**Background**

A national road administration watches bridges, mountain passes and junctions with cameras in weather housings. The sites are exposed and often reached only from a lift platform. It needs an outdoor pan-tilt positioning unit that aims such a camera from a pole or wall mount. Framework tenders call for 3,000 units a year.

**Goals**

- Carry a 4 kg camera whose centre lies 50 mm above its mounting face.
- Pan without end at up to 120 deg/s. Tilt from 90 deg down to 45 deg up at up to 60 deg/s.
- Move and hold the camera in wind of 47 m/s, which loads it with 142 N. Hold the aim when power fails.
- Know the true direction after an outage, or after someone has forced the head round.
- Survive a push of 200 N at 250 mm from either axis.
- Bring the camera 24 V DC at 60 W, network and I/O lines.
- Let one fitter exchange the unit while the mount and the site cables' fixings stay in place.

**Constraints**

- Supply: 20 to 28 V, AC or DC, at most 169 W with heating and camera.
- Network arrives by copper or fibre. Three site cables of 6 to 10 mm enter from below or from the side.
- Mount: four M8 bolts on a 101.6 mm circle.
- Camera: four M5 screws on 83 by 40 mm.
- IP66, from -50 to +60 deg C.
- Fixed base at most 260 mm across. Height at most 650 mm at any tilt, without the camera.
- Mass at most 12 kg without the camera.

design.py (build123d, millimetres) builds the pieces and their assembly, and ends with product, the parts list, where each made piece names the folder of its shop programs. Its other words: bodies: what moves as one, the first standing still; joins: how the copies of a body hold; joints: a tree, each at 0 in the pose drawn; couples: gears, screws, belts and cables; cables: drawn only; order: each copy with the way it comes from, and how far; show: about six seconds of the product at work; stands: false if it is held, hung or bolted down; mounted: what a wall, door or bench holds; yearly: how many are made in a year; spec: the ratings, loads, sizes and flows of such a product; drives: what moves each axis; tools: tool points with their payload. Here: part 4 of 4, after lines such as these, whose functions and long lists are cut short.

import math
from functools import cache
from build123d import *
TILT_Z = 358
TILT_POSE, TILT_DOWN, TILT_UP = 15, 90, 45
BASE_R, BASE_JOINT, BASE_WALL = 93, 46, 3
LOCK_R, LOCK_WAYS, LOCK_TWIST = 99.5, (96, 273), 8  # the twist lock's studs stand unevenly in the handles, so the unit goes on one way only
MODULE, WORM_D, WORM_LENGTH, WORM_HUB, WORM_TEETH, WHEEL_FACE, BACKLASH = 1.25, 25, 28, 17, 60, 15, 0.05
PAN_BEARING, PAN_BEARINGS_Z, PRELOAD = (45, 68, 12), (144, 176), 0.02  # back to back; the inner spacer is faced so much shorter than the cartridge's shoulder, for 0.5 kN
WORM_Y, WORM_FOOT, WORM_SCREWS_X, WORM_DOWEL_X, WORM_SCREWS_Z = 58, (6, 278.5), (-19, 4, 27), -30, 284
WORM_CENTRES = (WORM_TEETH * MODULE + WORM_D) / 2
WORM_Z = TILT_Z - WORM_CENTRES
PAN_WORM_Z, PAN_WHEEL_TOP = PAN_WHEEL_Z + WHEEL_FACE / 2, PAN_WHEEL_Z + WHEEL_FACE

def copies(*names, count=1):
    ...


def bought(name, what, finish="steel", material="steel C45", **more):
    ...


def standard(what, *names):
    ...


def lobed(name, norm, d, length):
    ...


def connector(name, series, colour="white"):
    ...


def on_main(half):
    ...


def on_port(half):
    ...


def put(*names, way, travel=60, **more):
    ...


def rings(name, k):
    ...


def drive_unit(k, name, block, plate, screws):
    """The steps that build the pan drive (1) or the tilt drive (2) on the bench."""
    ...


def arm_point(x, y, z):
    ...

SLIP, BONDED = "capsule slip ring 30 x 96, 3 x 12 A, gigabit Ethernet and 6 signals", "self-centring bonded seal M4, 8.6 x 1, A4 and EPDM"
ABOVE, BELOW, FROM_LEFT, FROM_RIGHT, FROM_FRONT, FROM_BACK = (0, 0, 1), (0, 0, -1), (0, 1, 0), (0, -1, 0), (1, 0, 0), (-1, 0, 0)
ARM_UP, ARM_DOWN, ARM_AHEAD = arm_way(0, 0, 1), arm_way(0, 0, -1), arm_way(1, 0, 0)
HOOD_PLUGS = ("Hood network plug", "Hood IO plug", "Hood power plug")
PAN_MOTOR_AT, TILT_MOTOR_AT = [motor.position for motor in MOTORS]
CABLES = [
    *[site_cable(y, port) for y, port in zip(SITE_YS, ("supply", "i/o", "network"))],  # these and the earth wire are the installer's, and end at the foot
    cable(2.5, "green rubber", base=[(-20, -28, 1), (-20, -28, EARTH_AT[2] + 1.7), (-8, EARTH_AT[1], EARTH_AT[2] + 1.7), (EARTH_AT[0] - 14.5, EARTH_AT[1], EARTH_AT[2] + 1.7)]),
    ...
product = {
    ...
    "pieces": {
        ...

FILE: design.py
        **connector("Power", "JST VH, 3 poles"), **connector("Camera", "Micro-Fit 3.0, 6 poles", "black"), **connector("Motor", "JST XH, 4 poles"), **connector("Encoder", "JST PH, 6 poles"),
        **connector("Heater", "JST XH, 2 poles"), **connector("Ring power", "JST VH, 3 poles, upright"), **connector("Ring signal", "JST PUD, 14 poles, upright"),
        **connector("Supply", "MSTB 5.08, 3 poles", "green"), **connector("IO", "MC 3.5, 6 poles", "green"), **connector("Network", "RJ45", "grey"),
        **bought("Rotor plug", "plug JST ZPD, 14 poles", "white plastic", "PA66"), **bought("Hood network plug", "plug RJ45", "grey plastic", "PA66"),
        **bought("Hood IO plug", "plug JST PH, 6 poles", "white plastic", "PA66"), **bought("Hood power plug", "plug Micro-Fit 3.0, 6 poles", "black plastic", "PA66"),
        **bought("Bonded seal ring", BONDED, "stainless steel", "stainless steel 316"), **bought("Bonded seal lip", BONDED, "black rubber", "rubber EPDM"),
        **bought("Base O-ring", "ORING 173x3.5", "red rubber", "silicone"), **bought("Spindle O-ring", "ORING 73x2.5", "black rubber", "rubber EPDM"),
        **bought("Cartridge O-ring", "ORING 75x2.5", "black rubber", "rubber EPDM"),
        **lobed("Base screw", "ISO14579", 6, 20), **lobed("Lid screw", "ISO14583", 4, 12), **lobed("Cover screw", "ISO14583", 4, 10),
        **lobed("Earth screw", "ISO14583", 4, 8), **lobed("Bracket screw", "ISO14583", 5, 12),
        # The screws inside have a locking patch on their threads.
        **standard("ISO4762 M3x8", "Port board screw", "Slip ring screw", "Pan head screw", "Heater screw", "Main board screw", "Harness clip screw"),
        **standard("ISO4762 M3x6", "Fork screw"), **standard("ISO4762 M3x12", "Tilt head screw"), **standard("ISO4762 M3x16", "Strain relief screw"),
        **standard("ISO4762 M5x12", "Spindle screw", "Arm screw", "Buffer screw"), **standard("ISO4762 M5x16", "Pan block screw", "Worm block screw"),
        **standard("ISO7380 M4x10", "Motor screw", "Deck screw", "Tilt plate screw", "Hood screw"), **standard("ISO7380 M5x16", "Cartridge screw"),
        **standard("ISO4026 M3x4", "Pulley set screw"), **standard("ISO7089 M5", "Pan block washer", "Worm block washer"), **standard("ISO2338 4x10", "Dowel"),
    },
    "bodies": {
        # The pan wheel stands with the base; past 38 Nm it slips between its linings, which is no joint here
        "base": ["Base unit-1"],
        "body": copies("Centre body", "Left gasket", "Right gasket", "Left cover", "Right cover", "Pan cartridge", "Cartridge O-ring", "Pan seal", "Slip ring rotor", "Rotor plug", "Rotor fork",
                       "Pan block", "Pan deck", "Pan belt", "Tilt belt", "Pan encoder head", "Tilt encoder head", "Worm block", "Tilt plate", "Main board", "Harness clip", "Harness clip screw")
        + copies("Pan bearing outer", "Tilt bearing outer", "Tilt seal", "Tilt circlip", "Motor stator", "Worm shim", "Fork screw", "Pan head screw",
                 "Stop buffer", "Buffer screw", "Tilt head screw", "Dowel", "Heater", count=2)
        + copies("Worm block washer", "Worm block screw", count=3)
        + copies("Worm bearing outer", "Cartridge screw", "Pan block washer", "Pan block screw", "Deck screw", "Tilt plate screw", "Heater screw", "Main board screw", count=4)
        + copies("Motor screw", count=8) + copies("Cover screw", "Bonded seal ring", "Bonded seal lip", count=10) + on_main("socket") + on_main("plug"),
        # The worm wheel turns with the arm; past 40 Nm it slips between the linings, which is no joint here
        "arm": copies("Tilt shaft", "Tilt arm", "Camera bracket", "Hood", "Hood grommet", *HOOD_PLUGS, "Clutch spacer", "Clutch disc", "Worm wheel", "Pressure plate", "Tilt encoder ring", "Stop finger")
        + copies("Tilt bearing inner", "Clutch lining", "Disc spring", "Tilt tab washer", "Tilt lock nut", "Harness bung", "Hood screw", count=2) + copies("Arm screw", "Bracket screw", count=4)
        + ["Earth lug-2", "Earth washer-2", "Earth screw-2"],
        "countershaft": ["Countershaft-1", "Worm-1", "Spring pin-1", "Worm pulley-1", "Pulley set screw-3", "Worm bearing inner-1", "Worm bearing inner-2"],
        "pan rotor": ["Motor rotor-1", "Motor pulley-1", "Pulley set screw-1"],
        "worm": ["Countershaft-2", "Worm-2", "Spring pin-2", "Worm pulley-2", "Pulley set screw-4", "Worm bearing inner-3", "Worm bearing inner-4"],
        "tilt rotor": ["Motor rotor-2", "Motor pulley-2", "Pulley set screw-2"],
    },
    "joins": [
        *[[copy, axle, "press"] for name, axle in (("Pan", "Pan spindle-1"), ("Tilt", "Tilt shaft-1")) for copy in copies(f"{name} bearing inner", count=2)],
        *[[f"Worm bearing inner-{k + 1}", f"Countershaft-{k // 2 + 1}", "press"] for k in range(4)], *[[f"Spring pin-{k}", f"Countershaft-{k}", "press"] for k in (1, 2)],
        *[[f"Worm bearing outer-{k + 1}", ("Pan block-1", "Worm block-1")[k // 2], "glue"] for k in range(4)],
        ["Pan encoder ring-1", "Pan spindle-1", "glue"],  # retaining compound, cured with the nut set, so that a slip of the clutch can't drag the ring off its zero
        *[[copy, "Pan cartridge-1", "press"] for copy in ["Pan seal-1", *copies("Pan bearing outer", count=2)]],
        *[[copy, "Centre body-1", "press"] for copy in copies("Tilt bearing outer", "Tilt seal", "Dowel", count=2)],
        *[[copy, "Centre body-1", "snap"] for copy in copies("Tilt circlip", count=2)],
        *[[copy, "Clear cover-1", "snap"] for copy in ["Pressure vent-1", *copies("Cable gasket", count=3)]],
        ["Conduit cover-1", "Base unit-1", "snap"], ["Hood grommet-1", "Hood-1", "snap"], ["Thermal pad-1", "Port board-1", "glue"],
        # These rubber rings are stretched on
        ["Weather ring-1", "Base housing-1", "press"], ["Base O-ring-1", "Clear cover-1", "press"], *[[f"Stop buffer-{k}", f"Buffer screw-{k}", "press"] for k in (1, 2)],
        *[[copy, board, "solder"] for board, on in (("Main board-1", on_main), ("Port board-1", on_port)) for copy in on("socket")],
        # The plugs are pushed in and held by latches that aren't drawn
        *[[*pair, "press"] for on in (on_main, on_port) for pair in zip(on("plug"), on("socket"))], ["Rotor plug-1", "Slip ring rotor-1", "press"],
    ],
    "joints": [
        {"name": "pan", "type": "hinge", "on": "base", "moves": "body", "at": [0, 0, PAN_BEARINGS_Z[0]], "axis": [0, 0, 1]},
        {"name": "tilt", "type": "hinge", "on": "body", "moves": "arm", "at": [0, 0, TILT_Z], "axis": [0, 1, 0], "range": [-TILT_UP - TILT_POSE, TILT_DOWN - TILT_POSE]},
        {"name": "countershaft", "type": "hinge", "on": "body", "moves": "countershaft", "at": [-WORM_CENTRES, 0, PAN_WORM_Z], "axis": [0, 1, 0]},
        {"name": "pan rotor", "type": "hinge", "on": "body", "moves": "pan rotor", "at": list(PAN_MOTOR_AT), "axis": [0, 1, 0]},
        {"name": "worm", "type": "hinge", "on": "body", "moves": "worm", "at": [0, WORM_Y, WORM_Z], "axis": [1, 0, 0]},
        {"name": "tilt rotor", "type": "hinge", "on": "body", "moves": "tilt rotor", "at": list(TILT_MOTOR_AT), "axis": [1, 0, 0]},
    ],
    "couples": [
        # The pan wheel stands still, so the body turns against the way that its worm drives the wheel
        {"follows": "countershaft", "drive": "pan", "ratio": -WORM_TEETH, "between": ["Worm-1", "Pan wheel-1"]},
        {"follows": "pan rotor", "drive": "countershaft", "between": ["Motor pulley-1", "Worm pulley-1"], "belt": "Pan belt-1"},
        {"follows": "worm", "drive": "tilt", "ratio": WORM_TEETH, "between": ["Worm-2", "Worm wheel-1"]},
        {"follows": "tilt rotor", "drive": "worm", "between": ["Motor pulley-2", "Worm pulley-2"], "belt": "Tilt belt-1"},
    ],
    # On 45 V each drive gives 28 Nm from rest, 36 Nm once its worm runs, 26 Nm at 60 degrees a second and 12 Nm at 120.
    # The worms' lead of 2.86 degrees locks down to a friction of 0.047. The wind's 24 Nm presses the bronze flanks with 170 MPa.
    # The tilt clutch is sized in grease: 8.4 kN on two faces, 24 mm out, at a friction of 0.1 slip at 40 Nm; 0.2 mm of wear changes that by 1%.
    "drives": [
        {"joint": "pan", "by": ["Motor stator-1", "Motor rotor-1"], "rated": 26, "peak": 36, "speed": 120},
        {"joint": "tilt", "by": ["Motor stator-2", "Motor rotor-2"], "rated": 26, "peak": 36, "speed": 60},
    ],
    "tools": [{"on": "Camera bracket-1", "at": arm_point(0, 0, 170), "payload_kg": 4}],
    "cables": CABLES,
    "order": [
        put("Centre body-1", way=ABOVE), put("Tilt shaft-1", way=FROM_LEFT, travel=170),
        put("Tilt seal-1", way=FROM_LEFT), put(*rings("Tilt bearing", 1), way=FROM_LEFT), put("Tilt circlip-1", way=FROM_LEFT),
        put("Tilt seal-2", way=FROM_RIGHT), put(*rings("Tilt bearing", 2), way=FROM_RIGHT), put("Tilt circlip-2", way=FROM_RIGHT),
        put("Tilt encoder ring-1", way=FROM_RIGHT), put("Stop finger-1", way=FROM_RIGHT), put("Tilt tab washer-2", way=FROM_RIGHT), put("Tilt lock nut-2", way=FROM_RIGHT),
        put("Tilt encoder head-1", "Heater-2", way=FROM_RIGHT),
        put(*copies("Tilt head screw", "Buffer screw", count=2), "Heater screw-3", "Heater screw-4", way=FROM_RIGHT), put(*copies("Stop buffer", count=2), way=FROM_RIGHT),
        *[put(copy, way=FROM_LEFT) for copy in ("Clutch spacer-1", "Clutch disc-1", "Clutch lining-1", "Worm wheel-1", "Clutch lining-2", "Pressure plate-1",
                                                "Disc spring-1", "Disc spring-2", "Tilt tab washer-1", "Tilt lock nut-1")],
        drive_unit(2, "tilt", "Worm block-1", "Tilt plate-1", "Tilt plate screw"),
        {"put": ["@tilt drive"], "path": [[0, 0, -4], [0, 90, 0]]}, put("Dowel-2", "Heater-1", *copies("Worm block washer", count=3), way=FROM_LEFT),
        put(*copies("Worm block screw", count=3), "Heater screw-1", "Heater screw-2", way=FROM_LEFT),
        {"group": "cartridge", "steps": [
            put("Pan cartridge-1", way=ABOVE), put(*rings("Pan bearing", 1), way=BELOW), put("Pan seal-1", way=BELOW), put("Cartridge O-ring-1", way=ABOVE),
            {"group": "spindle", "steps": [put("Pan spindle-1", way=ABOVE), put("Spindle O-ring-1", way=BELOW)]},
            put("@spindle", way=BELOW, travel=100), put("Inner spacer-1", way=ABOVE, travel=80), put(*rings("Pan bearing", 2), way=ABOVE),
            *[put(copy, way=ABOVE) for copy in ("Pan encoder ring-1", "Pan clutch disc-1", "Pan clutch lining-1", "Pan wheel-1", "Pan clutch lining-2", "Pan clutch disc-2",
                                                "Pan disc spring-1", "Pan disc spring-2", "Pan tab washer-1", "Pan lock nut-1")]]},
        put("@cartridge", way=BELOW, travel=100), put(*copies("Cartridge screw", count=4), way=BELOW),
        put("Pan encoder head-1", way=FROM_LEFT), put(*copies("Pan head screw", count=2), way=FROM_LEFT),
        drive_unit(1, "pan", "Pan block-1", "Pan deck-1", "Deck screw"),
        {"put": ["@pan drive"], "path": [[-8, 0, 0], [0, -140, 0]]}, put("Dowel-1", *copies("Pan block washer", count=4), way=FROM_LEFT), put(*copies("Pan block screw", count=4), way=FROM_LEFT),
        {"group": "housing", "steps": [put("Base housing-1", way=ABOVE), put("Weather ring-1", way=ABOVE)]},
        put("@housing", way=BELOW), put(*copies("Spindle screw", count=6), way=BELOW, travel=90),
        put("Slip ring stator-1", "Slip ring rotor-1", way=BELOW, travel=210), put(*copies("Slip ring screw", count=3), way=BELOW, travel=90),
        put("Rotor fork-1", way=FROM_RIGHT, travel=110), put(*copies("Fork screw", count=2), way=FROM_RIGHT),
        {"put": ["Rotor plug-1"], "path": [[0, 0, 12], [0, -100, 0]]},
        {"group": "ports", "steps": [put("Port board-1", way=BELOW), put(*on_port("socket"), way=BELOW), put("Thermal pad-1", way=ABOVE)]},
        put("@ports", way=BELOW, travel=70), put(*copies("Port board screw", count=4), "Ring power plug-1", "Ring signal plug-1", way=BELOW, travel=70),
        {"group": "controller", "steps": [put("Main board-1", way=FROM_RIGHT), put(*on_main("socket"), way=FROM_RIGHT)]},
        put("@controller", way=FROM_RIGHT), put(*copies("Main board screw", count=4), way=FROM_RIGHT),
        {"put": ["Power plug-1", *copies("Motor plug", count=2), "Encoder plug-2"], "path": [[0, 0, 13], [0, -40, 0]]},
        {"put": ["Camera plug-1", "Encoder plug-1", "Heater plug-2"], "path": [[-9, 0, 0], [0, -40, 0]]}, {"put": ["Heater plug-1"], "path": [[0, 0, -9], [0, -40, 0]]},
        # The finished camera leads are fed, inner plugs first, through hood, bracket, arm and the tilt shaft's window; bung and grommet close round them
        put("Harness clip-1", way=FROM_RIGHT), put("Harness clip screw-1", way=FROM_RIGHT), put("Harness bung-1", way=ARM_UP, travel=90), put("Harness bung-2", way=ARM_UP, travel=90),
        {"group": "head", "steps": [
            put("Tilt arm-1", way=ARM_UP), put("Camera bracket-1", way=ARM_UP), put(*copies("Bracket screw", count=4), way=ARM_DOWN, travel=80)]},
        put("@head", way=ARM_UP, travel=90), put(*copies("Arm screw", count=4), way=ARM_UP, travel=130),
        put("Earth lug-2", way=ARM_UP), put("Earth washer-2", way=ARM_UP), put("Earth screw-2", way=ARM_UP),
        put("Hood-1", way=ARM_UP), put("Hood screw-1", way=FROM_LEFT), put("Hood screw-2", way=FROM_RIGHT),
        {"put": ["Hood grommet-1"], "path": [[9 * v for v in ARM_UP], [60 * v for v in ARM_AHEAD]]}, put(*copies(*HOOD_PLUGS), way=ARM_AHEAD),
        put("Left gasket-1", way=FROM_LEFT), put("Left cover-1", way=FROM_LEFT), *[put(f"Bonded seal ring-{k}", f"Bonded seal lip-{k}", way=FROM_LEFT) for k in range(1, 6)],
        put(*copies("Cover screw", count=5), way=FROM_LEFT),
        put("Right gasket-1", way=FROM_RIGHT), put("Right cover-1", way=FROM_RIGHT), *[put(f"Bonded seal ring-{k}", f"Bonded seal lip-{k}", way=FROM_RIGHT) for k in range(6, 11)],
        put(*copies("Cover screw", count=10)[5:], way=FROM_RIGHT),
        {"group": "foot", "steps": [
            put("Base unit-1", way=ABOVE), put("Earth lug-1", *copies("Lock stud", count=2), way=ABOVE), put("Earth washer-1", way=ABOVE), put("Earth screw-1", way=ABOVE),
            put(*copies("Strain relief", count=3), way=ABOVE), put(*copies("Strain relief screw", count=6), way=FROM_FRONT, travel=140), put("Conduit cover-1", way=FROM_FRONT),
            put("Clear cover-1", way=ABOVE), put("Base O-ring-1", "Pressure vent-1", *copies("Cable gasket", count=3), way=ABOVE)]},
        put("@foot", way=BELOW, turn={"at": [0, 0, BASE_JOINT], "axis": [0, 0, 1], "angle": -LOCK_TWIST}), put(*copies("Base screw", count=4), way=ABOVE, travel=30),
        put("Supply plug-1", "IO plug-1", "Network plug-1", way=FROM_BACK, travel=90),
        put("Lid gasket-1", way=FROM_BACK), put("Connector lid-1", way=FROM_BACK), put(*copies("Lid screw", count=4), way=FROM_BACK),
    ],
    "show": [
        {"move": {"pan": 120, "tilt": -TILT_UP - TILT_POSE}, "seconds": 1.5},
        {"move": {"pan": -45, "tilt": TILT_DOWN - TILT_POSE}, "seconds": 2.5},
        {"move": {"pan": -200, "tilt": 10}, "seconds": 1.5},
        {"move": {"pan": -360, "tilt": 0}, "seconds": 1.5},
    ],
    "stands": False,
    "mounted": ["Base unit-1"],
    "spec": {
        "grams": 10200, "volts": 24, "watts": 169, "ip": 66, "hot": {"Heater-1": 70, "Heater-2": 70}, "size": [None, 229, None],
        "mates": [["Base unit-1", "PCD 101.6"]],
        "loads": [{"on": "Camera bracket-1", "newtons": 142, "way": [0, 1, 0]}, {"on": "Camera bracket-1", "newtons": 40, "way": [0, 0, -1]}],  # 47 m/s of wind, and the camera
    },
}
